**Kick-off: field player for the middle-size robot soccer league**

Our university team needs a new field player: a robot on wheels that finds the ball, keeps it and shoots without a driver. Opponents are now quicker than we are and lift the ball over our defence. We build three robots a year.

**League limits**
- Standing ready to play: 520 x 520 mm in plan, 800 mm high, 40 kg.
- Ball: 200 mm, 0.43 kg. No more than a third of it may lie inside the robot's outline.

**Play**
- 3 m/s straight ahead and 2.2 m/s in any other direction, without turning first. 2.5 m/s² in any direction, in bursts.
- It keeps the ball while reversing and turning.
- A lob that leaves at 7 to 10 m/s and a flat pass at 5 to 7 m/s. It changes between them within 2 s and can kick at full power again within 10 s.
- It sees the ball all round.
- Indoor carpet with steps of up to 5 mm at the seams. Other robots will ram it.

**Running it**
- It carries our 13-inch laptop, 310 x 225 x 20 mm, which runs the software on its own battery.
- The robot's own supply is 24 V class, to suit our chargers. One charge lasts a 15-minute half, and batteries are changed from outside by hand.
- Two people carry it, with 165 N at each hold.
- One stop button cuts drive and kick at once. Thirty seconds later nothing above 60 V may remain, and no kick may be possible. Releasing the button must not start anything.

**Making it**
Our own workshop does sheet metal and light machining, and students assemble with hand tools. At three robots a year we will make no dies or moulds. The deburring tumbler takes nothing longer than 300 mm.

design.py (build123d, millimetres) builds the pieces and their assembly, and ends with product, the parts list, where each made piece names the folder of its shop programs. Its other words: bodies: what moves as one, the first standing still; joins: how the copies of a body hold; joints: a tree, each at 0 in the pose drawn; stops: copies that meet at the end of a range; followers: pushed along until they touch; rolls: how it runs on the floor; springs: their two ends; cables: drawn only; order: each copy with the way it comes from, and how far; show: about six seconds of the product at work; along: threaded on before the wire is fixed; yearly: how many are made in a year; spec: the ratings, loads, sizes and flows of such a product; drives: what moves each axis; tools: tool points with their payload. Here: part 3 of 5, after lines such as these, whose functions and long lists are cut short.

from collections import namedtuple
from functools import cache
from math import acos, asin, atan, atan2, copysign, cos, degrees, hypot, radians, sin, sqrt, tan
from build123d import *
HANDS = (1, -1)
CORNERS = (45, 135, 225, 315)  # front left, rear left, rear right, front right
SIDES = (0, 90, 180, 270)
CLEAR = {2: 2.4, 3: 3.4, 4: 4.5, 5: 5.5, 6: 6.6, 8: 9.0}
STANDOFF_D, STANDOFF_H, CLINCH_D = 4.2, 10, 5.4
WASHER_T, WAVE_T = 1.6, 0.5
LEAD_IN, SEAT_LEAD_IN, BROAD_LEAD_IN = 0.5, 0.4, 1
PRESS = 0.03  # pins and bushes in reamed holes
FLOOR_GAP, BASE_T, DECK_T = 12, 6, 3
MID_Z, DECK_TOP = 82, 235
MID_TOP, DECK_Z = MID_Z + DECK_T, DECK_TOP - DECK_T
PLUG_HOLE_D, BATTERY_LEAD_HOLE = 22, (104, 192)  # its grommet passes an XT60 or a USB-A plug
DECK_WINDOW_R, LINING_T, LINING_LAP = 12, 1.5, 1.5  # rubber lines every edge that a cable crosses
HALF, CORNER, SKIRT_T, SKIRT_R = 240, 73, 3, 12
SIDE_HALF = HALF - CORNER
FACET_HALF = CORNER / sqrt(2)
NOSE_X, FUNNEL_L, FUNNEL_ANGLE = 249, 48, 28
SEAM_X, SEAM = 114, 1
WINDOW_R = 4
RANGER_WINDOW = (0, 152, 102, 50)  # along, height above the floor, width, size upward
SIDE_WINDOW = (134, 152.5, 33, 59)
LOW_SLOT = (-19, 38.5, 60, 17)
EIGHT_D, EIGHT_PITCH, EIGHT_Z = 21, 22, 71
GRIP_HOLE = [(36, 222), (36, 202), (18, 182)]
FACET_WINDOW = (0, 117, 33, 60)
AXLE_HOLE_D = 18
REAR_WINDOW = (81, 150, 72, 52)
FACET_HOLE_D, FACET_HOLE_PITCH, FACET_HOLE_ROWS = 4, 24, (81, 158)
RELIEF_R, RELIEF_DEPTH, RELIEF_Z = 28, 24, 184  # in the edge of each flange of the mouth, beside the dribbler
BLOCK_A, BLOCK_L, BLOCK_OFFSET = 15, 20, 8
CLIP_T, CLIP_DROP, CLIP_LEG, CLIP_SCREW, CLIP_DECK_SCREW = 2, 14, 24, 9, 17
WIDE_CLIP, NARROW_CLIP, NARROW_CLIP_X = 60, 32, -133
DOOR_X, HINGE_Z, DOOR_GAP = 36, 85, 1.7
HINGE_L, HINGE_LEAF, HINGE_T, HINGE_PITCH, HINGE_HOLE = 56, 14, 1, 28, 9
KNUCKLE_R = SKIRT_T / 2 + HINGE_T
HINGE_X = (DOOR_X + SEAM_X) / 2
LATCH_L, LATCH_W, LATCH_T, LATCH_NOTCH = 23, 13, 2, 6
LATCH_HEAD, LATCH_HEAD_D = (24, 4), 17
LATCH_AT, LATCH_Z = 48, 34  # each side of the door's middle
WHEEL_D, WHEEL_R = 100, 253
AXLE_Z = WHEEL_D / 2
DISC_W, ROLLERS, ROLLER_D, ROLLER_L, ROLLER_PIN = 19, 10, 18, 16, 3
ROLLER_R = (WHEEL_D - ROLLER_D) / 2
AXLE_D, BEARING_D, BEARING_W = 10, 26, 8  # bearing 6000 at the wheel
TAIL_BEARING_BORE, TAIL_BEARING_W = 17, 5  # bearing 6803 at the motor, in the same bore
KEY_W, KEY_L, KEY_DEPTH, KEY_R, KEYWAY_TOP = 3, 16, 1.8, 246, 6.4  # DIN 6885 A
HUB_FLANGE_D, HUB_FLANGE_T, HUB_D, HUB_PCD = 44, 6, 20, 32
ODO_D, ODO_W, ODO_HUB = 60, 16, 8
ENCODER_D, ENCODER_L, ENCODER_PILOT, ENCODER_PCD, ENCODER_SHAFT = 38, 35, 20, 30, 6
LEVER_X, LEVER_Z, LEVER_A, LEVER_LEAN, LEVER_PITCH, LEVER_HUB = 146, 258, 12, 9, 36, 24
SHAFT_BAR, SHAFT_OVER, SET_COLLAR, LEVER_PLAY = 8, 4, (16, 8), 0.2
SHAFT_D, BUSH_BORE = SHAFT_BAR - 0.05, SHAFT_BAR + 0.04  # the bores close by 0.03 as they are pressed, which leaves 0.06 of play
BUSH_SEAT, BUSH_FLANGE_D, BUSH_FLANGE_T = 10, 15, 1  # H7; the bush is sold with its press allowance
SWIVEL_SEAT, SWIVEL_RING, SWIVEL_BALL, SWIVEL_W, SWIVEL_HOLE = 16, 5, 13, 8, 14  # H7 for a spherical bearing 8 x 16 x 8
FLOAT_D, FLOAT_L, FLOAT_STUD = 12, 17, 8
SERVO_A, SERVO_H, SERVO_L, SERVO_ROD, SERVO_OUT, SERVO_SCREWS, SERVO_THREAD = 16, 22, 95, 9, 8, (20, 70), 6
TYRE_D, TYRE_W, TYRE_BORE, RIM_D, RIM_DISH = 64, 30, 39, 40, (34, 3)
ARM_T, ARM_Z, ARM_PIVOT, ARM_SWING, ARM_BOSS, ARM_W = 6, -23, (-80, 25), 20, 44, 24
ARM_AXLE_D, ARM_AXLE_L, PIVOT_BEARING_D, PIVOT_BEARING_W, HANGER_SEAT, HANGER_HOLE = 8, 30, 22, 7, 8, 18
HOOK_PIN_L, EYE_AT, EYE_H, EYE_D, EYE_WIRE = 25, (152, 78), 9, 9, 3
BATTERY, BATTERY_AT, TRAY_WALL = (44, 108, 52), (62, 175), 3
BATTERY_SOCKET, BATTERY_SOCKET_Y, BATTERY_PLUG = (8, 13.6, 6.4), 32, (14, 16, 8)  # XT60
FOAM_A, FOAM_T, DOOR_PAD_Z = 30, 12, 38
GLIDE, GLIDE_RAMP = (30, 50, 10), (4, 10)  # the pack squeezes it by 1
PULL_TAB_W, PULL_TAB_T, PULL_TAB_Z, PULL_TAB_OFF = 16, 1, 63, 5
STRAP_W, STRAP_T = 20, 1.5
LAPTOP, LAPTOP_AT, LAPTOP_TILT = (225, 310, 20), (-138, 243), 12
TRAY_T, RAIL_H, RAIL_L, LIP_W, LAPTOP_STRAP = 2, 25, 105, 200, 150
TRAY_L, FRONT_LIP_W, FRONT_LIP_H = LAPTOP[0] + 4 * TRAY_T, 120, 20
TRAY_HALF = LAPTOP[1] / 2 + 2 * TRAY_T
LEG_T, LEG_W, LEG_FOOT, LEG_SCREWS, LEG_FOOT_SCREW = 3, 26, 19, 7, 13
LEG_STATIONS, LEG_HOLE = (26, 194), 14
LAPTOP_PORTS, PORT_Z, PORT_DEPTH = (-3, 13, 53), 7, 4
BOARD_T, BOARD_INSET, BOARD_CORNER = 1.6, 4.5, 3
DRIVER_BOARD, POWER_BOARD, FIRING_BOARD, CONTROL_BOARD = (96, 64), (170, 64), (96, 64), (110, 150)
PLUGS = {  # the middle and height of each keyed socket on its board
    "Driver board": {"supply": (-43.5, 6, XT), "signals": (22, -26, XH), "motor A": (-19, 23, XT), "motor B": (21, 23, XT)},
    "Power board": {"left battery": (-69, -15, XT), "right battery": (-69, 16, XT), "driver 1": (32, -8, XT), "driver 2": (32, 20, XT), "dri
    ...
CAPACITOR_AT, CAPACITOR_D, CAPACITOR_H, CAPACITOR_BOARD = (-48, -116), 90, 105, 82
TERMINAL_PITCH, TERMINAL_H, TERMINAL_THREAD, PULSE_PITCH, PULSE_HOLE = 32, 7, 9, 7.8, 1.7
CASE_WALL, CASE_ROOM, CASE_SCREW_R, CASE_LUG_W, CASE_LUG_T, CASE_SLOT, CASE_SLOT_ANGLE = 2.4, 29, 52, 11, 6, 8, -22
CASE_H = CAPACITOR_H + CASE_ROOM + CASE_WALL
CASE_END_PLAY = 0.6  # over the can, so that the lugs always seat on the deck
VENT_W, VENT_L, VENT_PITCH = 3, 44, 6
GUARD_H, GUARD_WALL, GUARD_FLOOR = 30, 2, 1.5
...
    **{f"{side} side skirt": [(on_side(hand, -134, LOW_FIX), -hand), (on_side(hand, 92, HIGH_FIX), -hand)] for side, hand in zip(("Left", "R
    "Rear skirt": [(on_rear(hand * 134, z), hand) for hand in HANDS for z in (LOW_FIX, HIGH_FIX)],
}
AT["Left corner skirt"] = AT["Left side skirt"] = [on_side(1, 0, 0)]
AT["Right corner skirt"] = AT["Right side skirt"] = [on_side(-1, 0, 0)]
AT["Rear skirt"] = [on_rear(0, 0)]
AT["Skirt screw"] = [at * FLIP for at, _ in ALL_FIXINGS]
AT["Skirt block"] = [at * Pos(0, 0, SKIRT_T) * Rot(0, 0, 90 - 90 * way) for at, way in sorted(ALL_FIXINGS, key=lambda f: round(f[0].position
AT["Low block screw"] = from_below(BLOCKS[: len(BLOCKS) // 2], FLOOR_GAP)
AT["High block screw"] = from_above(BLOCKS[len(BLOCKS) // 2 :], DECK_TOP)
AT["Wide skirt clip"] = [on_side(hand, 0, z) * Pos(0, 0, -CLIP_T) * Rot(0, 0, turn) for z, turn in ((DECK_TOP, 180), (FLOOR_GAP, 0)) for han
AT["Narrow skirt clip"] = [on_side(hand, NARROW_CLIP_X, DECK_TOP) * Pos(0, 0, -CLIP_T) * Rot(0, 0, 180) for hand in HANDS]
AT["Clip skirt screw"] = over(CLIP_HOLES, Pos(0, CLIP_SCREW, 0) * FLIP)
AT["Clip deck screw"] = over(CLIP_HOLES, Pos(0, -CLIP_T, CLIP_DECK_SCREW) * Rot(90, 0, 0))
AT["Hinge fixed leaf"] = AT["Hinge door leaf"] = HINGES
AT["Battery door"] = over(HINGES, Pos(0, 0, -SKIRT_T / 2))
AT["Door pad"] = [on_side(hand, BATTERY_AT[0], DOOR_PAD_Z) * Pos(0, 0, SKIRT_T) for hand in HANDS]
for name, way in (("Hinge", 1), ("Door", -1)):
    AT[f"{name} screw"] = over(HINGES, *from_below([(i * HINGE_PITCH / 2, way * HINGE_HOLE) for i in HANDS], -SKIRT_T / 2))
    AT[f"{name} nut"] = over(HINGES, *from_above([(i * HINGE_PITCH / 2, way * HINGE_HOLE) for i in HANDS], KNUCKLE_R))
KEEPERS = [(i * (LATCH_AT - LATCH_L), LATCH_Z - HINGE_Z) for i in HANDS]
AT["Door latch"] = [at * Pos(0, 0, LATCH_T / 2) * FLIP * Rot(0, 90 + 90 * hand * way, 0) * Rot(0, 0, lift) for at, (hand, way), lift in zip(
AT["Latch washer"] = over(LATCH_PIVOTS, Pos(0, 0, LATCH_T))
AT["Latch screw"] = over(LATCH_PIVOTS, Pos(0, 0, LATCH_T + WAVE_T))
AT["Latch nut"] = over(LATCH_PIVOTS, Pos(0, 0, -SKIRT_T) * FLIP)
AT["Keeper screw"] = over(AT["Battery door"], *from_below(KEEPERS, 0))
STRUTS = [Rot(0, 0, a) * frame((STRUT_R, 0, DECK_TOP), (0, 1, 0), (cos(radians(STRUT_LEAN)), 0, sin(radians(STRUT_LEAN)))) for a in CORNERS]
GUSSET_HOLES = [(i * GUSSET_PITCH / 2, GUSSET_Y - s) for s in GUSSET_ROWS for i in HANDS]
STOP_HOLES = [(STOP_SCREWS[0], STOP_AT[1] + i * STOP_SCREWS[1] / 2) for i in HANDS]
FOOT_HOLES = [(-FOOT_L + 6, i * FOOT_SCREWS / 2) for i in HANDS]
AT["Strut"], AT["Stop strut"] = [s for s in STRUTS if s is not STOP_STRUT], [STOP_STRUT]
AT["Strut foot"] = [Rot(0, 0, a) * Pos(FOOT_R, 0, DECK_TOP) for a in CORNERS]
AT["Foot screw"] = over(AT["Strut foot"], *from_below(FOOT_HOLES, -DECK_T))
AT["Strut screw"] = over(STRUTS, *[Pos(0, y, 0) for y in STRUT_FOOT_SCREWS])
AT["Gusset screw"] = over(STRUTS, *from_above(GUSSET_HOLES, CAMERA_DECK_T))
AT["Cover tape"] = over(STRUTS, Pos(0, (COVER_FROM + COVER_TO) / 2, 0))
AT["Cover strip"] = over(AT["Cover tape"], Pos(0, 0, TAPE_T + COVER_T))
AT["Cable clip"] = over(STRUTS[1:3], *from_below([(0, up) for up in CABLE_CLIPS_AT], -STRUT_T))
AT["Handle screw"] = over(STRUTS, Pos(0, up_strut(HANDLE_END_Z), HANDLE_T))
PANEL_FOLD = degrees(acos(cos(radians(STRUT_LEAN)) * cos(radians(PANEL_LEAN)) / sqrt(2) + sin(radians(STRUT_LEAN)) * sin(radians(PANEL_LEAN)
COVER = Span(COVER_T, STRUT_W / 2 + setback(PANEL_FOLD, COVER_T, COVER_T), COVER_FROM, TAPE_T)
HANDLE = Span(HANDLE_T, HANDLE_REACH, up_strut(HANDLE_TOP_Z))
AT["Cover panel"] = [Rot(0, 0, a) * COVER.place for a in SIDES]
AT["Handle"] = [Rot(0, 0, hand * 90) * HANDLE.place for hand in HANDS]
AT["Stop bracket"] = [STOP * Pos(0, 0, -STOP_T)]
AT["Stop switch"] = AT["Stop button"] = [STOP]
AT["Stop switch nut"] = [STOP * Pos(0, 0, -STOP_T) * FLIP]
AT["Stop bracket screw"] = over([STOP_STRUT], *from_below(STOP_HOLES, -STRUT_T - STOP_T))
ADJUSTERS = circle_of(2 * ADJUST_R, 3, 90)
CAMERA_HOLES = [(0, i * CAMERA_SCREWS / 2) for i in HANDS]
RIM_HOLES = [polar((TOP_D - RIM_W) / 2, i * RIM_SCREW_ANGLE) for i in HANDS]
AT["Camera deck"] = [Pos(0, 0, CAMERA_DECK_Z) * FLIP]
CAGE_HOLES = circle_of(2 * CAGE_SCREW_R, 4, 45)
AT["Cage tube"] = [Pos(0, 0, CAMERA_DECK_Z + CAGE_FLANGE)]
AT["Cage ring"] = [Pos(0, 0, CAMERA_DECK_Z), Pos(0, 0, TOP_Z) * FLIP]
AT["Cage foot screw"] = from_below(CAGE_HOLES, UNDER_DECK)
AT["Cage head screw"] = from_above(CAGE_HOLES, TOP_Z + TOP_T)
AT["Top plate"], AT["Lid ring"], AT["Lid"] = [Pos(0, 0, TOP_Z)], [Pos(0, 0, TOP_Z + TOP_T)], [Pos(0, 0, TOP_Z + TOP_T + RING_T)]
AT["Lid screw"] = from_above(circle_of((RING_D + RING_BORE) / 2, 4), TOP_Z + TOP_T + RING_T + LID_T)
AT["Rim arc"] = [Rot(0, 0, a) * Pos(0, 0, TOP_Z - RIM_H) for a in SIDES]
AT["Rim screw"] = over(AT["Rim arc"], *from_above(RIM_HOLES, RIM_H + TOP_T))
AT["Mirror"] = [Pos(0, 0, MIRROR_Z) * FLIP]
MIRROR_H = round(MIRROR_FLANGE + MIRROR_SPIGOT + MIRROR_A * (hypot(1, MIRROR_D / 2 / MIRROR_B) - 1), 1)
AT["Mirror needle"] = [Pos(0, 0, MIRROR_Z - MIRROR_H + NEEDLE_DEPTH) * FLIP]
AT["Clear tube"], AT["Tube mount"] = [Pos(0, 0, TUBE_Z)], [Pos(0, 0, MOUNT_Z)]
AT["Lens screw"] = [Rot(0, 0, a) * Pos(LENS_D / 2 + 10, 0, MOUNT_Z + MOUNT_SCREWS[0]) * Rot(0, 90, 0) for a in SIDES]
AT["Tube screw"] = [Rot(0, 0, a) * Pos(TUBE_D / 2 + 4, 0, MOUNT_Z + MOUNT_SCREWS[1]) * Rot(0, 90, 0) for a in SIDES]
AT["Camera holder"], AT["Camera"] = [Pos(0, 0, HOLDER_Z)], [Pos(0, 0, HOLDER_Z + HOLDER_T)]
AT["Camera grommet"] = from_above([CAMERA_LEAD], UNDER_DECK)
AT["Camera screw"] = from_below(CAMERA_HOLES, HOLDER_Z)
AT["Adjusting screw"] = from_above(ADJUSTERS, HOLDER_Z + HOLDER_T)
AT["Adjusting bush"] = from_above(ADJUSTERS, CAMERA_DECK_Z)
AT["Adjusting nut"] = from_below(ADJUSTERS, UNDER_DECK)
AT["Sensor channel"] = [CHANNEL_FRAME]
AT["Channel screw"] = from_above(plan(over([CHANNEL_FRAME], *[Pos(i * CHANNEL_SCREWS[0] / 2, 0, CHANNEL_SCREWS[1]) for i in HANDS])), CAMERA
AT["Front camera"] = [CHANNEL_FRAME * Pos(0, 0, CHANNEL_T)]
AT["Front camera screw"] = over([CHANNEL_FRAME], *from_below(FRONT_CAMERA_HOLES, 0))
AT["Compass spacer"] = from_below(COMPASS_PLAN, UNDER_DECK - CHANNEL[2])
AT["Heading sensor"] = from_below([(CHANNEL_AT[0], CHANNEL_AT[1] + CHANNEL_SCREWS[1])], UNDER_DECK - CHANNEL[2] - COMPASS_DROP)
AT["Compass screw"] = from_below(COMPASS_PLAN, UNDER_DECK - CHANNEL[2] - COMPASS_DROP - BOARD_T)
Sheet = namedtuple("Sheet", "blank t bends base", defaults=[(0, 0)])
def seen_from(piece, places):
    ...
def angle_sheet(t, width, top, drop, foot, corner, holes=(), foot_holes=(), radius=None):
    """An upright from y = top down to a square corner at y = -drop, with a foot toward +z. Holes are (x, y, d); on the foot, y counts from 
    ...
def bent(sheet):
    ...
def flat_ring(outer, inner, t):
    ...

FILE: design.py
def make_capacitor_board():
    with BuildPart() as board:
        with BuildSketch():
            Circle(CAPACITOR_BOARD / 2)
            with Locations(*TERMINALS):
                Circle(5.3 / 2, mode=Mode.SUBTRACT)
            with Locations(PLUGS["Capacitor board"]["pulse"][:2]), GridLocations(0, PULSE_PITCH, 1, 2):
                Circle(PULSE_HOLE / 2, mode=Mode.SUBTRACT)
        extrude(amount=BOARD_T)
    return board.part


def make_capacitor_case():
    """Holds the capacitor down and covers its board. It is clear, so that the live lamp shows; the leads lie in two slots too narrow for a finger."""
    bore, tip = CAPACITOR_D / 2 + 0.3, CASE_SCREW_R + CASE_LUG_W / 2
    slope = CASE_LUG_T + tip - bore
    with BuildPart() as case:
        Cylinder(bore + CASE_WALL, CASE_H, align=UP)
        for turn in CORNERS[:2]:
            with BuildSketch(Plane.XZ.rotated((0, 0, turn))):
                Polygon((-tip, 0), (tip, 0), (tip, CASE_LUG_T), (bore, slope), (-bore, slope), (-tip, CASE_LUG_T), align=None)
            extrude(amount=CASE_LUG_W / 2, both=True)
        Cylinder(bore, CAPACITOR_H + CASE_END_PLAY, align=UP, mode=Mode.SUBTRACT)
        Cylinder(bore - 3, CASE_H - CASE_WALL, align=UP, mode=Mode.SUBTRACT)
        Box(2 * tip, CASE_SLOT, CASE_H - CASE_WALL, rotation=(0, 0, CASE_SLOT_ANGLE), align=UP, mode=Mode.SUBTRACT)
        with BuildSketch(Plane.XY.offset(CASE_H)):
            with GridLocations(VENT_PITCH, 0, 7, 1):
                SlotOverall(VENT_L, VENT_W, rotation=90)  # over the dump resistors
        extrude(amount=-CASE_WALL, mode=Mode.SUBTRACT)
        with Locations(*from_above(CASE_HOLES, slope)):
            CounterBoreHole(CLEAR[3] / 2, 6.5 / 2, slope - CASE_LUG_T, slope)
    return case.part


def round_firing_board(grow):
    return RectangleRounded(FIRING_BOARD[0] + 2 * grow, FIRING_BOARD[1] + 2 * grow, BOARD_CORNER + grow, mode=Mode.PRIVATE)


def make_firing_guard():
    """Keeps fingers off the 380 V parts; only the shrouded sockets stand outside it."""
    with BuildPart() as guard:
        for grow, height, mode in ((GUARD_WALL, GUARD_H, Mode.ADD), (0, GUARD_H - GUARD_WALL, Mode.SUBTRACT)):
            with BuildSketch():
                add(round_firing_board(grow))
                for start, stop, edge in GUARD_NOTCHES:
                    with Locations(((start + stop) / 2, copysign(abs(edge) + FIRING_BOARD[1] / 2, edge))):
                        Rectangle(stop - start + 2 * (GUARD_WALL - grow), FIRING_BOARD[1] + 2 * (GUARD_WALL - grow), mode=Mode.SUBTRACT)
            extrude(amount=height, mode=mode)
        with Locations(*board_holes(FIRING_BOARD)):
            Cylinder(BOARD_INSET + 0.5, GUARD_H, align=UP)
            Cylinder(CLEAR[3] / 2, GUARD_H, align=UP, mode=Mode.SUBTRACT)
    return guard.part


def make_firing_tray():
    """Lies between the firing board's solder pins and the deck, and closes the gap up to the guard."""
    with BuildPart() as tray:
        with BuildSketch():
            add(round_firing_board(GUARD_WALL))
            with Locations(*board_holes(FIRING_BOARD)):
                Circle((STANDOFF_D + 0.4) / 2, mode=Mode.SUBTRACT)
        extrude(amount=STANDOFF_H - DECK_T + BOARD_T)
        with BuildSketch(Plane.XY.offset(GUARD_FLOOR)):
            add(round_firing_board(0.3))
        extrude(amount=STANDOFF_H, mode=Mode.SUBTRACT)
    return tray.part


def ranger_bracket_sheet():
    holes = [*[(i * RANGER_PITCH / 2, 0, RANGER_D + 0.6) for i in HANDS], *[(x, y, 2) for x, y in RANGER_HOLES]]
    feet = [(i * RANGER_FOOT_SCREWS[0], RANGER_FOOT_SCREWS[1], CLEAR[3]) for i in HANDS]
    return angle_sheet(BRACKET_T, RANGER_BRACKET_W, 14, RANGER_Z - MID_TOP, RANGER_FOOT, 2, holes, feet)


def make_ranger_bracket():
    return bent(ranger_bracket_sheet())


def laptop_tray_sheet():
    t = TRAY_T
    flat, less = 2 * t, deduction(90, t, t)
    edge, rail = TRAY_HALF - flat, TRAY_HALF - less
    rails = [(flat + 6, RAIL_L), (LEG_STATIONS[1] - LEG_W / 2, LEG_STATIONS[1] + LEG_W / 2)]
    with BuildSketch() as blank:
        with Locations((flat, 0)):
            Rectangle(TRAY_L - 2 * flat, 2 * edge, align=(Align.MIN, Align.CENTER))
            Rectangle(RAIL_H + flat - less, LIP_W, align=(Align.MAX, Align.CENTER))
        with Locations((TRAY_L - flat, 0)):
            Rectangle(FRONT_LIP_H + flat - less, FRONT_LIP_W, align=(Align.MIN, Align.CENTER))  # stops the laptop in a collision
        for (a, b), high in zip(rails, (RAIL_H, LEG_HOLE + 7)):
            with Locations(((a + b) / 2, 0)):
                RectangleRounded(b - a, 2 * (rail + high), 4)
        with Locations(*both_sides([(78, 72)])):
            RectangleRounded(96, 110, 15, mode=Mode.SUBTRACT)  # air for the laptop
        with Locations(*both_sides([(s, rail + LEG_HOLE) for s in LEG_STATIONS])):
            Circle(CLEAR[3] / 2, mode=Mode.SUBTRACT)
    line = TRAY_HALF - less / 2
    bends = [Bend((a - 1, hand * line), (b + 1, hand * line), 90, t) for a, b in rails for hand in HANDS]
    lips = [Bend((x, -width / 2 - 1), (x, width / 2 + 1), 90, t) for x, width in ((less / 2, LIP_W), (TRAY_L - less / 2, FRONT_LIP_W))]
    return Sheet(blank.sketch, t, bends + lips, (LAPTOP_STRAP, 0))


def make_laptop_tray():
    return bent(laptop_tray_sheet())


def tray_leg_sheet(k):
    feet = [(i * LEG_SCREWS, LEG_FOOT_SCREW, CLEAR[3]) for i in HANDS]
    return angle_sheet(LEG_T, LEG_W, 8, LEG_TOPS[k].Z - DECK_TOP, LEG_FOOT, 3, [(0, 0, 3)], feet)


def make_short_tray_leg():
    return bent(tray_leg_sheet(0))


def make_long_tray_leg():
    return bent(tray_leg_sheet(1))


# ---------------------------------------------------------------- made pieces: skirt

SKIRT_LESS = deduction(45, SKIRT_R, SKIRT_T)
FACET_AT = SIDE_HALF + FACET_HALF - SKIRT_LESS  # the middle of a corner facet, along the blank


def skirt_strip(start, end, facets, windows):
    """A length of the skirt's blank with its windows, and the grip hole, window and axle hole of each corner facet."""
    with BuildSketch() as strip:
        with Locations((start, FLOOR_GAP)):
            Rectangle(end - start, DECK_TOP - FLOOR_GAP, align=(Align.MIN, Align.MIN))
        for x, z, width, depth in [*windows, *[(x, *FACET_WINDOW[1:]) for x in facets]]:
            with Locations((x, z)):
                RectangleRounded(width, depth, WINDOW_R, mode=Mode.SUBTRACT)
        with BuildSketch(mode=Mode.PRIVATE) as grip:
            Polygon(*GRIP_HOLE, *[(-x, z) for x, z in reversed(GRIP_HOLE)], align=None)
            fillet(grip.vertices(), 7)
        with Locations(*[(x, 0) for x in facets]):
            add(grip.sketch, mode=Mode.SUBTRACT)
        with Locations(*[(x, AXLE_Z) for x in facets]):
            Circle(AXLE_HOLE_D / 2, mode=Mode.SUBTRACT)
    return strip.sketch


def upright_bend(x, angle):
    return Bend((x, FLOOR_GAP - 1), (x, DECK_TOP + 1), angle, SKIRT_R)


def handed(hand, blank, bends, base):
    if hand < 0:
        blank = blank.mirror(Plane.YZ)
    return Sheet(blank, SKIRT_T, [Bend((hand * b.start[0], b.start[1]), (hand * b.end[0], b.end[1]), b.angle, b.radius) for b in bends], (hand * base, HINGE_Z + 20))


def corner_skirt_sheet(hand):
    turn = 45 + FUNNEL_ANGLE
    nose, less = SIDE_HALF - SKIRT_LESS + (NOSE_X - SIDE_HALF) * sqrt(2), deduction(turn, SKIRT_R, SKIRT_T)
    with BuildSketch() as blank:
        add(skirt_strip(SEAM_X + SEAM / 2, nose - less + FUNNEL_L, [FACET_AT], [SIDE_WINDOW]))
        with Locations((HINGE_X + LATCH_AT, LATCH_Z)):
            Circle(3 / 2, mode=Mode.SUBTRACT)
        with Locations(*[(FACET_AT, z) for z in FACET_HOLE_ROWS]):
            with GridLocations(FACET_HOLE_PITCH, 0, 3, 1):
                Circle(FACET_HOLE_D / 2, mode=Mode.SUBTRACT)
        with Locations((nose - less + FUNNEL_L + RELIEF_R - RELIEF_DEPTH, RELIEF_Z)):
            Circle(RELIEF_R, mode=Mode.SUBTRACT)
    return handed(hand, blank.sketch, [upright_bend(nose - less / 2, turn), upright_bend(SIDE_HALF - SKIRT_LESS / 2, 45)], SIDE_WINDOW[0])


def side_skirt_sheet(hand):
    clips = [(0, DECK_TOP, -1, WIDE_CLIP), (NARROW_CLIP_X, DECK_TOP, -1, NARROW_CLIP), (0, FLOOR_GAP, 1, WIDE_CLIP)]
    with BuildSketch() as blank:
        add(skirt_strip(SEAM / 2 - FACET_AT, SEAM_X - SEAM / 2, [-FACET_AT], [RANGER_WINDOW, LOW_SLOT, (-SIDE_WINDOW[0], *SIDE_WINDOW[1:])]))
        with Locations((DOOR_X, HINGE_Z + DOOR_GAP)):
            Rectangle(SEAM_X, HINGE_Z, align=(Align.MIN, Align.MAX), mode=Mode.SUBTRACT)
        with Locations((HINGE_X, HINGE_Z)):
            Rectangle(HINGE_L + 1, 2 * KNUCKLE_R + 0.6, mode=Mode.SUBTRACT)
        with Locations(*[(i * EIGHT_PITCH / 2, EIGHT_Z) for i in HANDS]):
            Circle(EIGHT_D / 2, mode=Mode.SUBTRACT)
        with Locations((0, EIGHT_Z)):
            Rectangle(EIGHT_PITCH, EIGHT_D * 0.6, mode=Mode.SUBTRACT)
        for x, z, way, width in clips:
            with Locations((x, z)):
                Rectangle(width + 1, 2 * CLIP_T + 1, mode=Mode.SUBTRACT)
            with Locations(*[(x + i * (width / 2 - 8), z + way * CLIP_SCREW) for i in HANDS]):
                Circle(3 / 2, mode=Mode.SUBTRACT)
        with Locations((HINGE_X - LATCH_AT, LATCH_Z)):
            Circle(3 / 2, mode=Mode.SUBTRACT)
        with Locations(*[(HINGE_X + i * HINGE_PITCH / 2, HINGE_Z + HINGE_HOLE) for i in HANDS]):
            Circle(CLEAR[3] / 2, mode=Mode.SUBTRACT)
    return handed(hand, blank.sketch, [upright_bend(SKIRT_LESS / 2 - SIDE_HALF, 45)], 0)


def rear_skirt_sheet():
    windows = [(i * REAR_WINDOW[0], *REAR_WINDOW[1:]) for i in HANDS]
    blank = skirt_strip(SEAM / 2 - FACET_AT, FACET_AT - SEAM / 2, [-FACET_AT, FACET_AT], windows)
    return handed(1, blank, [upright_bend(i * (SIDE_HALF - SKIRT_LESS / 2), 45) for i in HANDS], 0)


def skirt(name, sheet):
    with BuildPart() as panel:
        add(folded(*sheet))
        with Locations(*seen_from(name, [at * FLIP for at, _ in FIXINGS[name]])):
            Sunk(3, SKIRT_T)
    return panel.part


def make_left_corner_skirt():
    return skirt("Left corner skirt", corner_skirt_sheet(1))


def make_right_corner_skirt():
    return skirt("Right corner skirt", corner_skirt_sheet(-1))


def make_left_side_skirt():
    return skirt("Left side skirt", side_skirt_sheet(1))


def make_right_side_skirt():
    return skirt("Right side skirt", side_skirt_sheet(-1))


def make_rear_skirt():
    return skirt("Rear skirt", rear_skirt_sheet())


def make_skirt_block():
    with BuildPart() as block:
        with Locations((BLOCK_OFFSET / 2, 0)):
            Box(BLOCK_L, BLOCK_A, BLOCK_A, align=UP)
        Cylinder(3 / 2, BLOCK_A, align=UP, mode=Mode.SUBTRACT)
        with Locations(Pos(BLOCK_OFFSET, 0, BLOCK_A / 2) * ON_TOP):
            Cylinder(4 / 2, BLOCK_A, mode=Mode.SUBTRACT)
    return block.part


def clip_sheet(width):
    xs = [i * (width / 2 - 8) for i in HANDS]
    return angle_sheet(CLIP_T, width, CLIP_DROP, CLIP_T, CLIP_LEG, 3, [(x, CLIP_SCREW, CLEAR[3]) for x in xs], [(x, CLIP_DECK_SCREW, CLEAR[3]) for x in xs])


def make_wide_skirt_clip():
    return bent(clip_sheet(WIDE_CLIP))


def make_narrow_skirt_clip():
    return bent(clip_sheet(NARROW_CLIP))


def make_battery_door():
    with BuildPart() as door:
        with BuildSketch() as outline:
            with Locations((0, -DOOR_GAP)):
                Rectangle(SEAM_X - DOOR_X - SEAM, HINGE_Z - DOOR_GAP - FLOOR_GAP, align=(Align.CENTER, Align.MAX))
            fillet(outline.vertices(), 1)
            Rectangle(HINGE_L + 1, 2 * KNUCKLE_R + 0.6, mode=Mode.SUBTRACT)
            with Locations(*[(i * HINGE_PITCH / 2, -HINGE_HOLE) for i in HANDS]):
                Circle(CLEAR[3] / 2, mode=Mode.SUBTRACT)
            with Locations(*KEEPERS):
                Circle(3 / 2, mode=Mode.SUBTRACT)
        extrude(amount=SKIRT_T)
    return door.part


def make_door_latch():
    """A hook: it lies across the door's edge, and its notch drops over the keeper."""
    reach, hub, head = hypot(*LATCH_HEAD), LATCH_W / 2, LATCH_HEAD_D / 2
    lean = degrees(acos((hub - head) / reach))
    (u, v), (s, t) = polar(hub, lean), polar(head, lean)
    with BuildPart() as latch:
        with BuildSketch():
            Circle(hub)
            with Locations(LATCH_HEAD):
                Circle(head)
            with Locations(Rot(0, 0, degrees(atan2(LATCH_HEAD[1], LATCH_HEAD[0])))):
                Polygon((u, -v), (reach + s, -t), (reach + s, t), (u, v), align=None)
            with BuildLine(mode=Mode.PRIVATE) as notch:
                CenterArc((0, 0), LATCH_L, -30, 30)
            SlotArc(notch.edge(), LATCH_NOTCH, mode=Mode.SUBTRACT)
            Circle(3.2 / 2, mode=Mode.SUBTRACT)
        extrude(amount=LATCH_T / 2, both=True)
    return latch.part


# ---------------------------------------------------------------- made pieces: tower


def strut(more=()):
    with BuildPart() as bar:
        with BuildSketch(Plane.YZ):
            Polygon((0, 0), (STRUT_T * tan(radians(STRUT_LEAN)), -STRUT_T), (STRUT_L, -STRUT_T), (STRUT_L, 0), align=None)
        extrude(amount=STRUT_W / 2, both=True)
        with Locations(*[(0, y) for y in STRUT_FOOT_SCREWS]):
            Hole(CLEAR[4] / 2, STRUT_T)
        with Locations((0, up_strut(HANDLE_END_Z))):
            Hole(5 / 2, STRUT_T)
        with Locations(*GUSSET_HOLES, *more):
            Hole(3 / 2, STRUT_T)
    return bar.part


def make_strut():
    return strut()


def make_stop_strut():
    return strut(STOP_HOLES)


def make_strut_foot():
    with BuildPart() as foot:
        with BuildSketch(Plane.XZ):
            Polygon((-FOOT_L, 0), (0, 0), (-FOOT_H * tan(radians(STRUT_LEAN)), FOOT_H), (-FOOT_L, FOOT_H), align=None)
        extrude(amount=FOOT_W / 2, both=True)
        with Locations(*from_below(FOOT_HOLES, 0)):
            Tapped(4, 10.5)
        with Locations(*seen_from("Strut foot", [STRUTS[0] * Pos(0, y, -STRUT_T) for y in STRUT_FOOT_SCREWS])):
            Tapped(4, 11.5)
    return foot.part


def handle_sheet():
    end = HANDLE.flat(0, up_strut(HANDLE_END_Z))
    knee = (HANDLE.half, 0)
    with BuildSketch() as blank:
        with BuildLine(mode=Mode.PRIVATE) as path:
            FilletPolyline((-end[0], end[1]), (-knee[0], 0), knee, end, radius=60)
        SlotArc(path.wire(), HANDLE_W)
        with Locations(end, (-end[0], end[1])):
            Circle(CLEAR[5] / 2, mode=Mode.SUBTRACT)
    return Sheet(blank.sketch, HANDLE_T, HANDLE.bends(HANDLE.start - HANDLE_W, HANDLE.start + HANDLE_W))


def make_handle():
    return bent(handle_sheet())


def cover_panel_sheet():
    heel = COVER.reach - deduction(PANEL_FOLD, COVER_T, COVER_T) + setback(PANEL_FOLD, COVER_T, COVER_T)
    right = [COVER.flat(heel, COVER_FROM), COVER.flat(0.3, COVER_FROM), COVER.flat(0.3, COVER_TO), COVER.flat(heel, COVER_TO)]
    with BuildSketch() as blank:
        Polygon(*right, *[(-x, y) for x, y in reversed(right)], align=None)
    return Sheet(blank.sketch, COVER_T, COVER.bends(COVER_FROM - 1, COVER_TO + 1), (0, 50))


def make_cover_panel():
    return bent(cover_panel_sheet())


def make_cover_strip():
    with BuildPart() as strip:
        with BuildSketch():
            RectangleRounded(STRIP_W, COVER_TO - COVER_FROM, 1)  # glued to one panel, it laps over the next
        extrude(amount=STRIP_T)
    return strip.part

def camera_deck_sheet():
    t, angle = CAMERA_DECK_T, 90 - STRUT_LEAN
    back, less = setback(angle, t, t), deduction(angle, t, t)
    root, tip = GUSSET_R - back, GUSSET_R - less + GUSSET_L
    gusset = [(root - 1, GUSSET_TOP / 2), (root + 8, GUSSET_TOP / 2), (tip, GUSSET_END / 2)]
    local = lambda *names: plan(seen_from("Camera deck", [p for name in names for p in AT[name]]))
    with BuildSketch() as blank:
        Rectangle(2 * (CAMERA_DECK_HALF - back), 2 * (CAMERA_DECK_HALF - back))
        Rectangle(2 * root, 2 * root, rotation=45, mode=Mode.INTERSECT)
        for turn in (0, 90):
            RectangleRounded(2 * (CAMERA_DECK_HALF - less + DECK_LIP_L), DECK_LIP_W, 4, rotation=turn)
        with PolarLocations(0, 4, 45):
            Polygon(*gusset, *[(x, -y) for x, y in reversed(gusset)], align=None)
        with Locations(*[Rot(0, 0, a) * Pos(GUSSET_R - less + s, i * GUSSET_PITCH / 2) for a in CORNERS for s in GUSSET_ROWS for i in HANDS]):
            Circle(CLEAR[3] / 2, mode=Mode.SUBTRACT)
        with Locations(*local("Cage foot screw", "Channel screw")):
            Circle(CLEAR[3] / 2, mode=Mode.SUBTRACT)
        with Locations(*local("Adjusting nut")):
            Circle(CLINCH_D / 2, mode=Mode.SUBTRACT)
        with Locations(CAMERA_LEAD):
            Circle(PLUG_HOLE_D / 2, mode=Mode.SUBTRACT)
    flanges = [(a, CAMERA_DECK_HALF, DECK_LIP_W) for a in SIDES] + [(a, GUSSET_R, GUSSET_TOP) for a in CORNERS]
    bends = [Bend(*plan(Rot(0, 0, a) * Pos(r - less / 2, i * (w / 2 + 0.5)) for i in HANDS), angle, t) for a, r, w in flanges]
    return Sheet(blank.sketch, t, bends, (30, 30))


def make_camera_deck():
    return bent(camera_deck_sheet())


def make_cage_tube():
    return flat_ring(CAGE_D, CAGE_D - 2 * CAGE_WALL, CAGE_H - 2 * CAGE_FLANGE)


def make_cage_ring():
    """Ends the cage tube, which is glued over its spigot and so needs no holes."""
    bore, rim, spigot = CAGE_BORE / 2, CAGE_D / 2, CAGE_D / 2 - CAGE_WALL - 0.1
    with BuildPart() as ring:
        add(lathed([(bore, 0), (rim, 0), (rim, CAGE_FLANGE), (spigot, CAGE_FLANGE), (spigot, CAGE_RING_H), (bore, CAGE_RING_H)]))
        with Locations(*from_below(CAGE_HOLES, 0)):
            Tapped(3, 9)
    return ring.part


def make_top_plate():
    with BuildPart() as plate:
        with BuildSketch():
            Circle(TOP_D / 2)
            with PolarLocations(62, 4):
                Circle(30, mode=Mode.SUBTRACT)  # lightening holes
            for d, names in ((CLEAR[3], ("Cage head screw", "Rim screw")), (3, ("Lid screw",))):
                with Locations(*spots(*names)):
                    Circle(d / 2, mode=Mode.SUBTRACT)
        extrude(amount=TOP_T)
    return plate.part


def make_rim_arc():
    with BuildPart() as arc:
        with BuildSketch(Plane.XZ.rotated((0, 0, -RIM_ANGLE / 2))):
            with Locations((TOP_D / 2, 0)):
                Rectangle(RIM_W, RIM_H, align=(Align.MAX, Align.MIN))
        revolve(axis=Axis.Z, revolution_arc=RIM_ANGLE)
        with Locations(*from_above(RIM_HOLES, RIM_H)):
            Tapped(3, 8)
    return arc.part


def make_lid_ring():
    with BuildPart() as ring:
        with BuildSketch():
            Circle(RING_D / 2)
            Circle(RING_BORE / 2, mode=Mode.SUBTRACT)
            with Locations(*spots("Lid screw")):
                Circle(CLEAR[3] / 2, mode=Mode.SUBTRACT)
        extrude(amount=RING_T)
    return ring.part


def make_lid():
    with BuildPart() as lid:
        Cylinder(LID_D / 2, LID_T, align=UP)
        with Locations(*from_above(spots("Lid screw"), LID_T)):
            Sunk(3, LID_T)
    return lid.part


def mirror_curve():
    """The hyperbola as three arcs: seven points (radius, z) from its rim to its tip."""
    radii = [MIRROR_D / 2 * k / 6 for k in range(6, -1, -1)]
    return [(r, MIRROR_H - MIRROR_A * (hypot(1, r / MIRROR_B) - 1)) for r in radii]


def make_mirror():
    curve = mirror_curve()
    with BuildPart() as mirror_:
        with BuildSketch(Plane.XZ):
            with BuildLine():
                Polyline(curve[-1], (0, 0), (TUBE_D / 2, 0), (TUBE_D / 2, MIRROR_FLANGE), (MIRROR_D / 2, MIRROR_FLANGE), curve[0])
                for k in (0, 2, 4):
                    ThreePointArc(*curve[k : k + 3])
            make_face()
        revolve(axis=Axis.Z)
        with Locations((0, 0, MIRROR_H)):
            Drilled(NEEDLE_HOLE, NEEDLE_DEPTH)
    return mirror_.part


def make_clear_tube():
    return flat_ring(TUBE_D, TUBE_D - 2 * TUBE_WALL, TUBE_L)


def make_tube_mount():
    with BuildPart() as mount:
        Cylinder(MOUNT_D / 2, MOUNT_H, align=UP)
        with Locations((0, 0, MOUNT_H)):
            Cylinder(MOUNT_RIM_D / 2, MOUNT_RIM_H, align=UP)
        with Locations((0, 0, MOUNT_H + MOUNT_RIM_H)):
            Cylinder(MOUNT_SOCKET_D / 2, MOUNT_SOCKET, align=DOWN, mode=Mode.SUBTRACT)
        Cylinder(MOUNT_BORE / 2, MOUNT_SEAT, align=UP, mode=Mode.SUBTRACT)
        Cylinder(MOUNT_APERTURE / 2, MOUNT_H + MOUNT_RIM_H, align=UP, mode=Mode.SUBTRACT)
        with Locations(*[Pos(0, 0, z) * Rot(0, 0, a) * Rot(0, 90, 0) for z in MOUNT_SCREWS for a in SIDES]):
            Cylinder(3 / 2, MOUNT_RIM_D, align=UP, mode=Mode.SUBTRACT)
    return mount.part


def make_camera_holder():
    with BuildPart() as holder:
        Cylinder(HOLDER_D / 2, HOLDER_T, align=UP)
        with BuildSketch(Plane.XY.offset(HOLDER_T)):
            RectangleRounded(HOLDER_A, HOLDER_A, 3)
            RectangleRounded(CAMERA_A + 0.6, CAMERA_A + 0.6, 2, mode=Mode.SUBTRACT)
        extrude(amount=HOLDER_H)
        for d, points in ((CLEAR[4], ADJUSTERS), (CLEAR[3], CAMERA_HOLES), (PLUG_HOLE_D, [CAMERA_LEAD])):
            with Locations(*from_above(points, HOLDER_T + HOLDER_H)):
                Hole(d / 2, HOLDER_T + HOLDER_H)
    return holder.part


def stop_bracket_sheet():
    t, (width, height) = STOP_T, STOP_PLATE
    less = deduction(90, t, t)
    holes = plan(seen_from("Stop bracket", AT["Stop bracket screw"]))
    with BuildSketch() as blank:
        RectangleRounded(width, height + 2 * (STOP_GUARD - less), 3)
        RectangleRounded(STOP_AT[0] + 8, STOP_EAR, 3, align=(Align.MAX, Align.CENTER))
        Circle(STOP_HOLE / 2, mode=Mode.SUBTRACT)  # 16 mm panel hole
        with Locations(*holes):
            Circle(CLEAR[3] / 2, mode=Mode.SUBTRACT)
    line = height / 2 - less / 2
    return Sheet(blank.sketch, t, [Bend((-width / 2 - 1, i * line), (width / 2 + 1, i * line), 90, t) for i in HANDS], (12, 0))


def make_stop_bracket():
    return bent(stop_bracket_sheet())


def sensor_channel_sheet():
    t, (length, leg, height) = CHANNEL_T, CHANNEL
    less = deduction(90, t, t)
    row = height / 2 - less + CHANNEL_SCREWS[1]
    with BuildSketch() as blank:
        RectangleRounded(length, height + 2 * (leg - less), 3)
        with GridLocations(*CHANNEL_HOLES, 3, 2):
            Circle(CLEAR[3] / 2, mode=Mode.SUBTRACT)
        with Locations(*[(i * CHANNEL_SCREWS[0] / 2, row) for i in HANDS], *[(i * COMPASS_SCREWS / 2, -row) for i in HANDS]):
            Circle(3 / 2, mode=Mode.SUBTRACT)
    line = height / 2 - less / 2
    return Sheet(blank.sketch, t, [Bend((-length / 2 - 1, i * line), (length / 2 + 1, i * line), 90, t) for i in HANDS])


def make_sensor_channel():
    return bent(sensor_channel_sheet())


# ---------------------------------------------------------------- bought pieces

CAP_HEAD = {3: (5.5, 2.5), 4: (7, 3), 5: (8.5, 4), 6: (10, 5)}  # head, key
BUTTON_HEAD = {2: (4, 1.6, 1.3), 3: (5.7, 1.65, 2), 4: (7.6, 2.2, 2.5), 5: (9.5, 2.75, 3), 8: (14, 4.4, 5)}  # head, height, key
NUT = {3: (5.5, 2.4, 4), 4: (7, 3.2, 5), 5: (8, 4.7, 6.2), 6: (10, 5.2, 7)}  # flats, height, height with insert
BEARINGS = {"6000": (AXLE_D, 15.1, 15.7, BEARING_D, BEARING_W), "6803": (TAIL_BEARING_BORE, 19.9, 20.5, BEARING_D, TAIL_BEARING_W),
            "608": (ARM_AXLE_D, 12.5, 13.1, PIVOT_BEARING_D, PIVOT_BEARING_W)}


def screw(d, length, head, key):
    """A shank with a head of the given half section, and a hexagon socket in its top."""
    top = head[-1][1] if head else 0
    with BuildPart() as piece:
        add(lathed([(0, -length), (0.39 * d, -length), (d / 2, 0.11 * d - length), *(head or [(d / 2, 0)]), (0, top)]))
        with BuildSketch(Plane.XY.offset(top)):
            RegularPolygon(key / 2, 6, major_radius=False)
        extrude(amount=-0.45 * d, mode=Mode.SUBTRACT)
    return piece.part


def nut(d, insert):
    flats, height, overall = NUT[d]
    with BuildPart() as piece:
        with BuildSketch():
            RegularPolygon(flats / 2, 6, major_radius=False)
        extrude(amount=height)
        if insert:
            Cylinder(0.46 * flats, overall, align=UP)
        Cylinder(d / 2, 3 * d, mode=Mode.SUBTRACT)
    return piece.part


@cache
def standard(code):
    """A screw, nut, washer or pin by its standard name."""
    kind, size = code.split()
    d, *rest = [float(v) for v in size.lstrip("M").split("x")]
    r, length = d / 2, rest[0] if rest else 0
    if kind == "ISO4762":
        head, key = CAP_HEAD[d]
        return screw(d, length, [(r, 0), (head / 2, 0), (head / 2, 0.9 * d), (0.45 * head, d)], key)
    if kind in ("ISO7380", "ISO7045"):
        head, high, key = BUTTON_HEAD[d]
        return screw(d, length, [(r, 0), (head / 2, 0), (head / 2, 0.15 * high), (0.42 * head, 0.6 * high), (0.24 * head, high)], key)
    if kind == "ISO10642":
        return screw(d, length, [(r, r - 1.12 * d), (1.12 * d, 0)], 2)
    if kind == "ISO4026":
        return screw(d, length, [], r)
    if kind in ("ISO4032", "ISO10511"):
        return nut(d, kind == "ISO10511")
    if kind == "ISO2338":
        return lathed([(0, 0), (0.8 * r, 0), (r, 0.2 * r), (r, length - 0.2 * r), (0.8 * r, length), (0, length)])
    if kind == "ROD":
        return lathed([(0, 0), (r, 0), (r, -length), (0, -length)])
    if kind == "STANDOFF":
        return flat_ring(STANDOFF_D, d, length)
    if kind == "CLINCH":
        return lathed([(r, -0.9), (CLINCH_D / 2, -0.9), (CLINCH_D / 2, 0), (3.95, 0), (3.95, 2), (r, 2)])
    return flat_ring(7, 3.2, WAVE_T) if kind == "DIN137" else flat_ring(12, 6.4, WASHER_T)


def bearing_ring(size, outer):
    bore, inner_top, outer_bore, d, width = BEARINGS[size]
    return flat_ring(d, outer_bore, width) if outer else flat_ring(inner_top, bore, width)


SHOULDER = {6: (5, 9.5, 10, 4.5), 8: (6, 11, 13, 5.5)}  # thread, its length, head, its height


def make_shoulder_screw(d, length):
    (thread, threaded, head, high), r = SHOULDER[d], (d - 0.03) / 2
    return screw(thread, length + threaded, [(thread / 2, -length), (r, -length), (r, 0), (head / 2, 0), (head / 2, high)], d / 2)


def grommet(d, t):
    """For a hole of diameter d in a sheet from z = 0 to t."""
    r, bore, lip = d / 2, d / 2 - LINING_T, d / 2 + LINING_LAP
    with BuildPart() as ring:
        add(lathed([(bore, -LINING_T), (lip, -LINING_T), (lip, 0), (r, 0), (r, t), (lip, t), (lip, t + LINING_T), (bore, t + LINING_T)]))
    return ring.part


def edge_trim(length, width):
    with BuildPart() as trim:
        for grow, low, high, mode in ((LINING_LAP, -LINING_T, LINING_T + DECK_T, Mode.ADD), (LINING_LAP + 1, 0, DECK_T, Mode.SUBTRACT),
                                      (0, 0, DECK_T, Mode.ADD), (-LINING_T, -LINING_T, LINING_T + DECK_T, Mode.SUBTRACT)):
            with BuildSketch(Plane.XY.offset(low)):
                RectangleRounded(length + 2 * grow, width + 2 * grow, DECK_WINDOW_R + grow)
            extrude(amount=high - low, mode=mode)
    return trim.part


def make_cable_clip():
    width, length, height = CABLE_CLIP
    with BuildPart() as clip:
        Box(*CABLE_CLIP, align=UP)
        with Locations((0, 0, height / 2)):
            Box(width - 2, length, height - 2, mode=Mode.SUBTRACT)
        with Locations((0, 0, height)):
            Box(2, length, 2, mode=Mode.SUBTRACT)
    return clip.part


def make_battery():
    with BuildPart() as pack:
        Box(*BATTERY)
        fillet(pack.edges().filter_by(Axis.Z), 3)
        with Locations(((BATTERY[0] - BATTERY_SOCKET[0]) / 2, BATTERY_SOCKET_Y)):
            Box(*BATTERY_SOCKET, mode=Mode.SUBTRACT)
    return pack.part


def make_battery_plug():
    with BuildPart() as plug_:
        Box(*BATTERY_PLUG, align=(Align.MIN, Align.CENTER, Align.CENTER))
        Box(*BATTERY_SOCKET, align=(Align.MAX, Align.CENTER, Align.CENTER))
    return plug_.part


def make_foam_pad():
    with BuildPart() as pad:
        Box(FOAM_A, FOAM_A, FOAM_T, align=UP)
    return pad.part


def make_deck_pad():
    width, length, t = GLIDE
    rise, run = GLIDE_RAMP
    side = [(length / 2, 0), (length / 2, t - rise), (length / 2 - run, t)]
    with BuildPart() as pad:
        with BuildSketch(Plane.YZ):
            Polygon(*side, *[(-y, z) for y, z in reversed(side)], align=None)
        extrude(amount=width / 2, both=True)
    return pad.part


def make_battery_strap():
    """A band round the pack; its free end stands off behind the door, where two fingers take it."""
    (width, length, _), t = BATTERY, PULL_TAB_T
    with BuildPart() as band:
        with BuildSketch():
            RectangleRounded(width + 2 * t, length + 2 * t, 3 + t)
            with Locations((width / 2 + t, length / 2 + t + PULL_TAB_OFF)):
                Rectangle(t, 4 * PULL_TAB_OFF, align=(Align.MAX, Align.MAX))
                Rectangle(width - PULL_TAB_OFF, t, align=(Align.MAX, Align.MAX))
            RectangleRounded(width, length, 3, mode=Mode.SUBTRACT)
        extrude(amount=PULL_TAB_W / 2, both=True)
    return band.part


def make_key():
    with BuildPart() as key:
        with BuildSketch():
            SlotOverall(KEY_L, KEY_W, rotation=90)
        extrude(amount=KEY_W)
    return key.part


def geared_motor(d, gearbox, length, pilot, shaft, pcd, thread):
    with BuildPart() as motor:
        Cylinder(d / 2, gearbox, align=DOWN)
        Cylinder(d / 2 - 0.5, length - 18, align=DOWN)
        Cylinder(d / 2 - 3, length, align=DOWN)
        Cylinder(pilot / 2, 2, align=UP)
        with Locations((0, 0, 2)):
            Hole(shaft / 2 + 0.05, 12)
        with Locations(*circle_of(pcd, 4, 45)):
            Hole(thread / 2, 8)
    return motor.part


def flatted_shaft(d, start, end, flat, flat_from):
    with BuildPart() as shaft:
        with Locations((0, 0, start)):
            Cylinder(d / 2, end - start, align=UP)
        chamfer(shaft.edges().sort_by(Axis.Z)[-1], 0.4)
        with Locations((0, flat + d / 2, flat_from)):
            Box(d, d, end, align=UP, mode=Mode.SUBTRACT)
    return shaft.part


def make_omni_disc():
    with BuildPart() as disc:
        with BuildSketch():
            Circle(ROLLER_R + 5)
            with PolarLocations(ROLLER_R + 0.5, ROLLERS):
                Rectangle(ROLLER_D + 2, ROLLER_L + 0.4, mode=Mode.SUBTRACT)
        extrude(amount=4, both=True)
        Cylinder(HUB_FLANGE_D / 2, DISC_W)
        with PolarLocations(ROLLER_R, ROLLERS):
            Cylinder(ROLLER_PIN / 2, ROLLER_L + 2, rotation=(90, 0, 0))
        Hole(HUB_D / 2)
        with PolarLocations(HUB_PCD / 2, 4, 45):
            Hole(CLEAR[4] / 2)
    return disc.part


def make_omni_roller():
    end, bore, half = sqrt((WHEEL_D / 2) ** 2 - (ROLLER_L / 2) ** 2) - ROLLER_R, ROLLER_PIN / 2 + 0.05, ROLLER_L / 2
    with BuildPart() as roller:
        with BuildSketch(Plane.XZ):
            with BuildLine():
                Polyline((end, half), (bore, half), (bore, -half), (end, -half))
                ThreePointArc((end, -half), (ROLLER_D / 2, 0), (end, half))
            make_face()
        revolve(axis=Axis.Z)
    return roller.part

def make_odometry_wheel():
    with BuildPart() as wheel:  # its small rollers are drawn as one with it
        Cylinder(ODO_D / 2 - 5, ODO_W)
        with Locations(*[Rot(0, 0, 22.5 * k) * Pos(ODO_D / 2 - 4.5, 0, (-1) ** k * 3.4) for k in range(16)]):
            Cylinder(4.5, 7, rotation=(90, 0, 0))
        add(Solid.make_cylinder(ODO_D / 2, ODO_W, Plane.XY.offset(-ODO_W / 2)), mode=Mode.INTERSECT)
        Cylinder(7, ODO_W / 2 + ODO_HUB, align=DOWN)
        Hole(ENCODER_SHAFT / 2)
        with Locations(Pos(0, 0, -ODO_W / 2 - ODO_HUB / 2) * ON_TOP):
            Cylinder(3 / 2, 8, align=UP, mode=Mode.SUBTRACT)
    return wheel.part


def make_encoder():
    with BuildPart() as encoder:
        Cylinder(ENCODER_D / 2, ENCODER_L, align=DOWN)
        Cylinder(ENCODER_PILOT / 2, 5, align=UP)
        with Locations((0, 0, 5)):
            Hole(ENCODER_SHAFT / 2 + 0.05, 15)
        with PolarLocations(ENCODER_PCD / 2, 3):
            Hole(3 / 2, 7)
    return encoder.part


def rounded_box(size, r, holes=(), d=3, depth=7):
    """A bought unit's case, standing on z = 0, with tapped holes in its underside."""
    with BuildPart() as case:
        Box(*size, align=UP)
        fillet(case.edges().filter_by(Axis.Z), r)
        for x, y in holes:
            with Locations((x, y)):
                Cylinder(d / 2, depth, align=UP, mode=Mode.SUBTRACT)
    return case.part


def make_laptop_strap():
    width, high = LAPTOP[1], TRAY_T + LAPTOP[2]
    with BuildPart() as band:
        with BuildSketch(Plane.YZ):
            with Locations((0, high / 2)):
                RectangleRounded(width + 2 * STRAP_T, high + 2 * STRAP_T, STRAP_T)
                Rectangle(width, high, mode=Mode.SUBTRACT)
        extrude(amount=STRAP_W / 2, both=True)
    return band.part


def make_set_collar():
    with BuildPart() as collar:
        add(flat_ring(SET_COLLAR[0], SHAFT_BAR, SET_COLLAR[1]))
        with Locations(Pos(0, 0, SET_COLLAR[1] / 2) * ON_TOP):
            Cylinder(4 / 2, SET_COLLAR[0], align=UP, mode=Mode.SUBTRACT)
    return collar.part


def make_plain_bush():
    bore, r, flange, end = BUSH_BORE / 2, (BUSH_SEAT + PRESS) / 2, BUSH_FLANGE_D / 2, LEVER_A - BUSH_FLANGE_T
    with BuildPart() as bush:
        add(lathed([(bore + 0.3, -BUSH_FLANGE_T), (flange, -BUSH_FLANGE_T), (flange, 0), (r, 0), (r, end - 0.3), (r - 0.3, end), (bore + 0.3, end), (bore, end - 0.3),
                    (bore, 0.3 - BUSH_FLANGE_T)]))
    return bush.part


def make_swivel_bearing():
    with BuildPart() as bearing:  # the ball, which tilts into line with the shaft, is drawn as one with its ring
        Sphere(SWIVEL_BALL / 2)
        Cylinder(SWIVEL_BALL, SWIVEL_W, mode=Mode.INTERSECT)
        Cylinder((SWIVEL_SEAT + PRESS) / 2, SWIVEL_RING)
        Hole(BUSH_BORE / 2)
    return bearing.part


def make_floating_joint():
    with BuildPart() as joint:  # its stud floats 0.5 sideways and 5 degrees, so the servo's rod is no third bearing; drawn as one
        Cylinder(FLOAT_D / 2, FLOAT_L, align=DOWN)
        chamfer(joint.edges().filter_by(GeomType.CIRCLE), BROAD_LEAD_IN)
        Cylinder(4 / 2, FLOAT_STUD, align=UP)
        with Locations((0, 0, -FLOAT_L)):
            Cylinder(4 / 2, FLOAT_STUD + 2, align=UP, mode=Mode.SUBTRACT)
    return joint.part


def make_servo():
    with BuildPart() as case:
        Box(SERVO_A, SERVO_H, SERVO_L, align=DOWN)
        fillet(case.edges().filter_by(Axis.Z), 2)
        Hole(SERVO_ROD / 2 + 0.05, LEVER_PITCH + 24)
        with Locations(*[Pos(0, -SERVO_H / 2, -z) * ON_TOP for z in SERVO_SCREWS]):
            Cylinder(3 / 2, SERVO_THREAD, align=UP, mode=Mode.SUBTRACT)
    return case.part


def make_servo_rod():
    with BuildPart() as rod:
        with Locations((0, 0, SERVO_OUT)):
            Cylinder(SERVO_ROD / 2, LEVER_PITCH + 23.5 + SERVO_OUT, align=DOWN)
            Cylinder(4 / 2, 8, align=UP)
    return rod.part


def make_tyre():
    with BuildPart() as tyre:
        Cylinder(TYRE_D / 2, TYRE_W)
        fillet(tyre.edges().filter_by(GeomType.CIRCLE), 8)
        Hole(TYRE_BORE / 2)
        with Locations(*[Rot(0, 0, 15 * k) * Pos(TYRE_D / 2, 0, (-1) ** k * 7) for k in range(24)]):
            Box(3, 2, 11, mode=Mode.SUBTRACT)
    return tyre.part


def make_spring_post():
    r = 2
    section = [(0, -ARM_T), (r, -ARM_T), (r, 0), (3.5, 0), (3.5, HOOK_PIN_L - 14), (r, HOOK_PIN_L - 14), (r, HOOK_PIN_L - 2), (3.5, HOOK_PIN_L - 2), (3.5, HOOK_PIN_L), (0, HOOK_PIN_L)]
    with BuildPart() as post:
        add(lathed(section))
    return post.part


def make_eye_bolt():
    with BuildPart() as bolt:
        Cylinder(4 / 2, 10, align=DOWN)
        Cylinder(5, 3.5, align=UP)
        with Locations((0, 0, EYE_H)):
            Torus(EYE_RIM, EYE_WIRE / 2, rotation=(90, 0, 0))
    return bolt.part


def make_capacitor():
    with BuildPart() as can:
        Cylinder(CAPACITOR_D / 2, CAPACITOR_H, align=UP)
        with Locations(*from_above(TERMINALS, CAPACITOR_H + TERMINAL_H)):
            Cylinder(5, TERMINAL_H, align=DOWN)
            Hole(5 / 2, TERMINAL_THREAD)
    return can.part


def make_converter():
    with BuildPart() as unit:
        add(rounded_box(CONVERTER, 2, [(i * CONVERTER_SCREWS / 2, 0) for i in HANDS]))
        with Locations((0, 0, CONVERTER[2])):
            with GridLocations(0, 6, 1, 7):
                Box(CONVERTER[0] - 20, 3, 8, align=DOWN, mode=Mode.SUBTRACT)
    return unit.part


def make_ranger():
    with BuildPart() as ranger:
        Box(*RANGER_BOARD, BOARD_T, align=UP)
        with Locations(*[(i * RANGER_PITCH / 2, 0) for i in HANDS]):
            Cylinder(RANGER_D / 2, 12, align=DOWN)
        with Locations(*[(i * RANGER_PITCH / 2, 0, -12) for i in HANDS]):
            Cylinder(RANGER_D / 2 - 2, 3, align=UP, mode=Mode.SUBTRACT)
        with Locations((0, -6, BOARD_T)):
            Box(12, 5, 6, align=UP)
        with Locations(*from_above(RANGER_HOLES, BOARD_T)):
            Hole(2.2 / 2, BOARD_T)
    return ranger.part


def module_board(size, t, holes):
    with BuildPart() as module:
        Box(*size, t, align=UP)
        with Locations(*from_above(holes, t)):
            Hole(3.2 / 2)
    return module.part


def make_cover_tape():
    with BuildPart() as tape:
        Box(20, COVER_TO - COVER_FROM - 4, TAPE_T, align=UP)
    return tape.part


def make_ball_sensor():
    with BuildPart() as sensor:
        add(rounded_box(BALL_SENSOR, 2, [(i * BALL_SENSOR_SCREWS / 2, 0) for i in HANDS]))
        with Locations(*[Pos(BALL_SENSOR[0] / 2, 0, z) * Rot(0, 90, 0) for z in (11, 17)]):
            Hole(2, 1)
    return sensor.part


def make_menu_button():
    with BuildPart() as button:
        add(lathed([(0, -16), (5, -16), (5, -10), (6, -10), (6, 0), (8, 0), (8, 3), (5, 3), (5, 7), (0, 7)]))
        fillet(button.edges().sort_by(Axis.Z)[-1], 1.5)
        with Locations(*[(i * 2.5, 0, -16) for i in HANDS]):
            Box(0.6, 2.8, 5, align=DOWN)
    return button.part


def make_main_switch():
    with BuildPart() as switch:
        Box(21, 15, 2, align=UP)
        Box(16.6, 10, 4.5, align=UP)
        Box(19, 12.7, 11, align=DOWN)
        Box(7.8, 4.8, 17, align=DOWN)
    return switch.part


def make_laptop():
    length, width, height = LAPTOP
    with BuildPart() as laptop:
        add(rounded_box(LAPTOP, 10))
        with BuildSketch(Plane.XY.offset(height - 7)):
            Rectangle(length + 2, width + 2)
            RectangleRounded(length - 3, width - 3, 9, mode=Mode.SUBTRACT)
        extrude(amount=1, mode=Mode.SUBTRACT)
        with Locations(*both_sides([(x, width / 2) for x in LAPTOP_PORTS])):
            with Locations((0, 0, PORT_Z)):
                Box(12, 2 * PORT_DEPTH, 5, mode=Mode.SUBTRACT)
        with Locations(*[(length / 2, hand * y, 7) for hand in HANDS for y in range(70, 130, 7)]):
            Box(4, 4, 7, mode=Mode.SUBTRACT)
    return laptop.part


def hinge_leaf(way):
    """way 1: the leaf on the skirt, with the two outer knuckles and the pin; -1: the door's leaf."""
    knuckle = HINGE_L / 3
    mine = [(i * knuckle, 0) for i in HANDS] if way > 0 else [(0, 0)]
    with BuildPart() as leaf:
        with Locations((0, way * (HINGE_LEAF + KNUCKLE_R + 0.3) / 2, SKIRT_T / 2)):
            Box(HINGE_L, HINGE_LEAF - KNUCKLE_R - 0.3, HINGE_T, align=UP)
        with Locations(*mine):
            Cylinder(KNUCKLE_R, knuckle - 0.2, rotation=(0, 90, 0))
            with Locations((0, way * (KNUCKLE_R + 0.5), SKIRT_T / 2)):
                Box(knuckle - 0.2, 2 * KNUCKLE_R, HINGE_T, align=UP)
        Cylinder(1.25 if way > 0 else 1.3, HINGE_L - 1, rotation=(0, 90, 0), mode=Mode.ADD if way > 0 else Mode.SUBTRACT)
        with Locations(*[(i * HINGE_PITCH / 2, way * HINGE_HOLE, KNUCKLE_R) for i in HANDS]):
            Hole(CLEAR[3] / 2, HINGE_T)
    return leaf.part
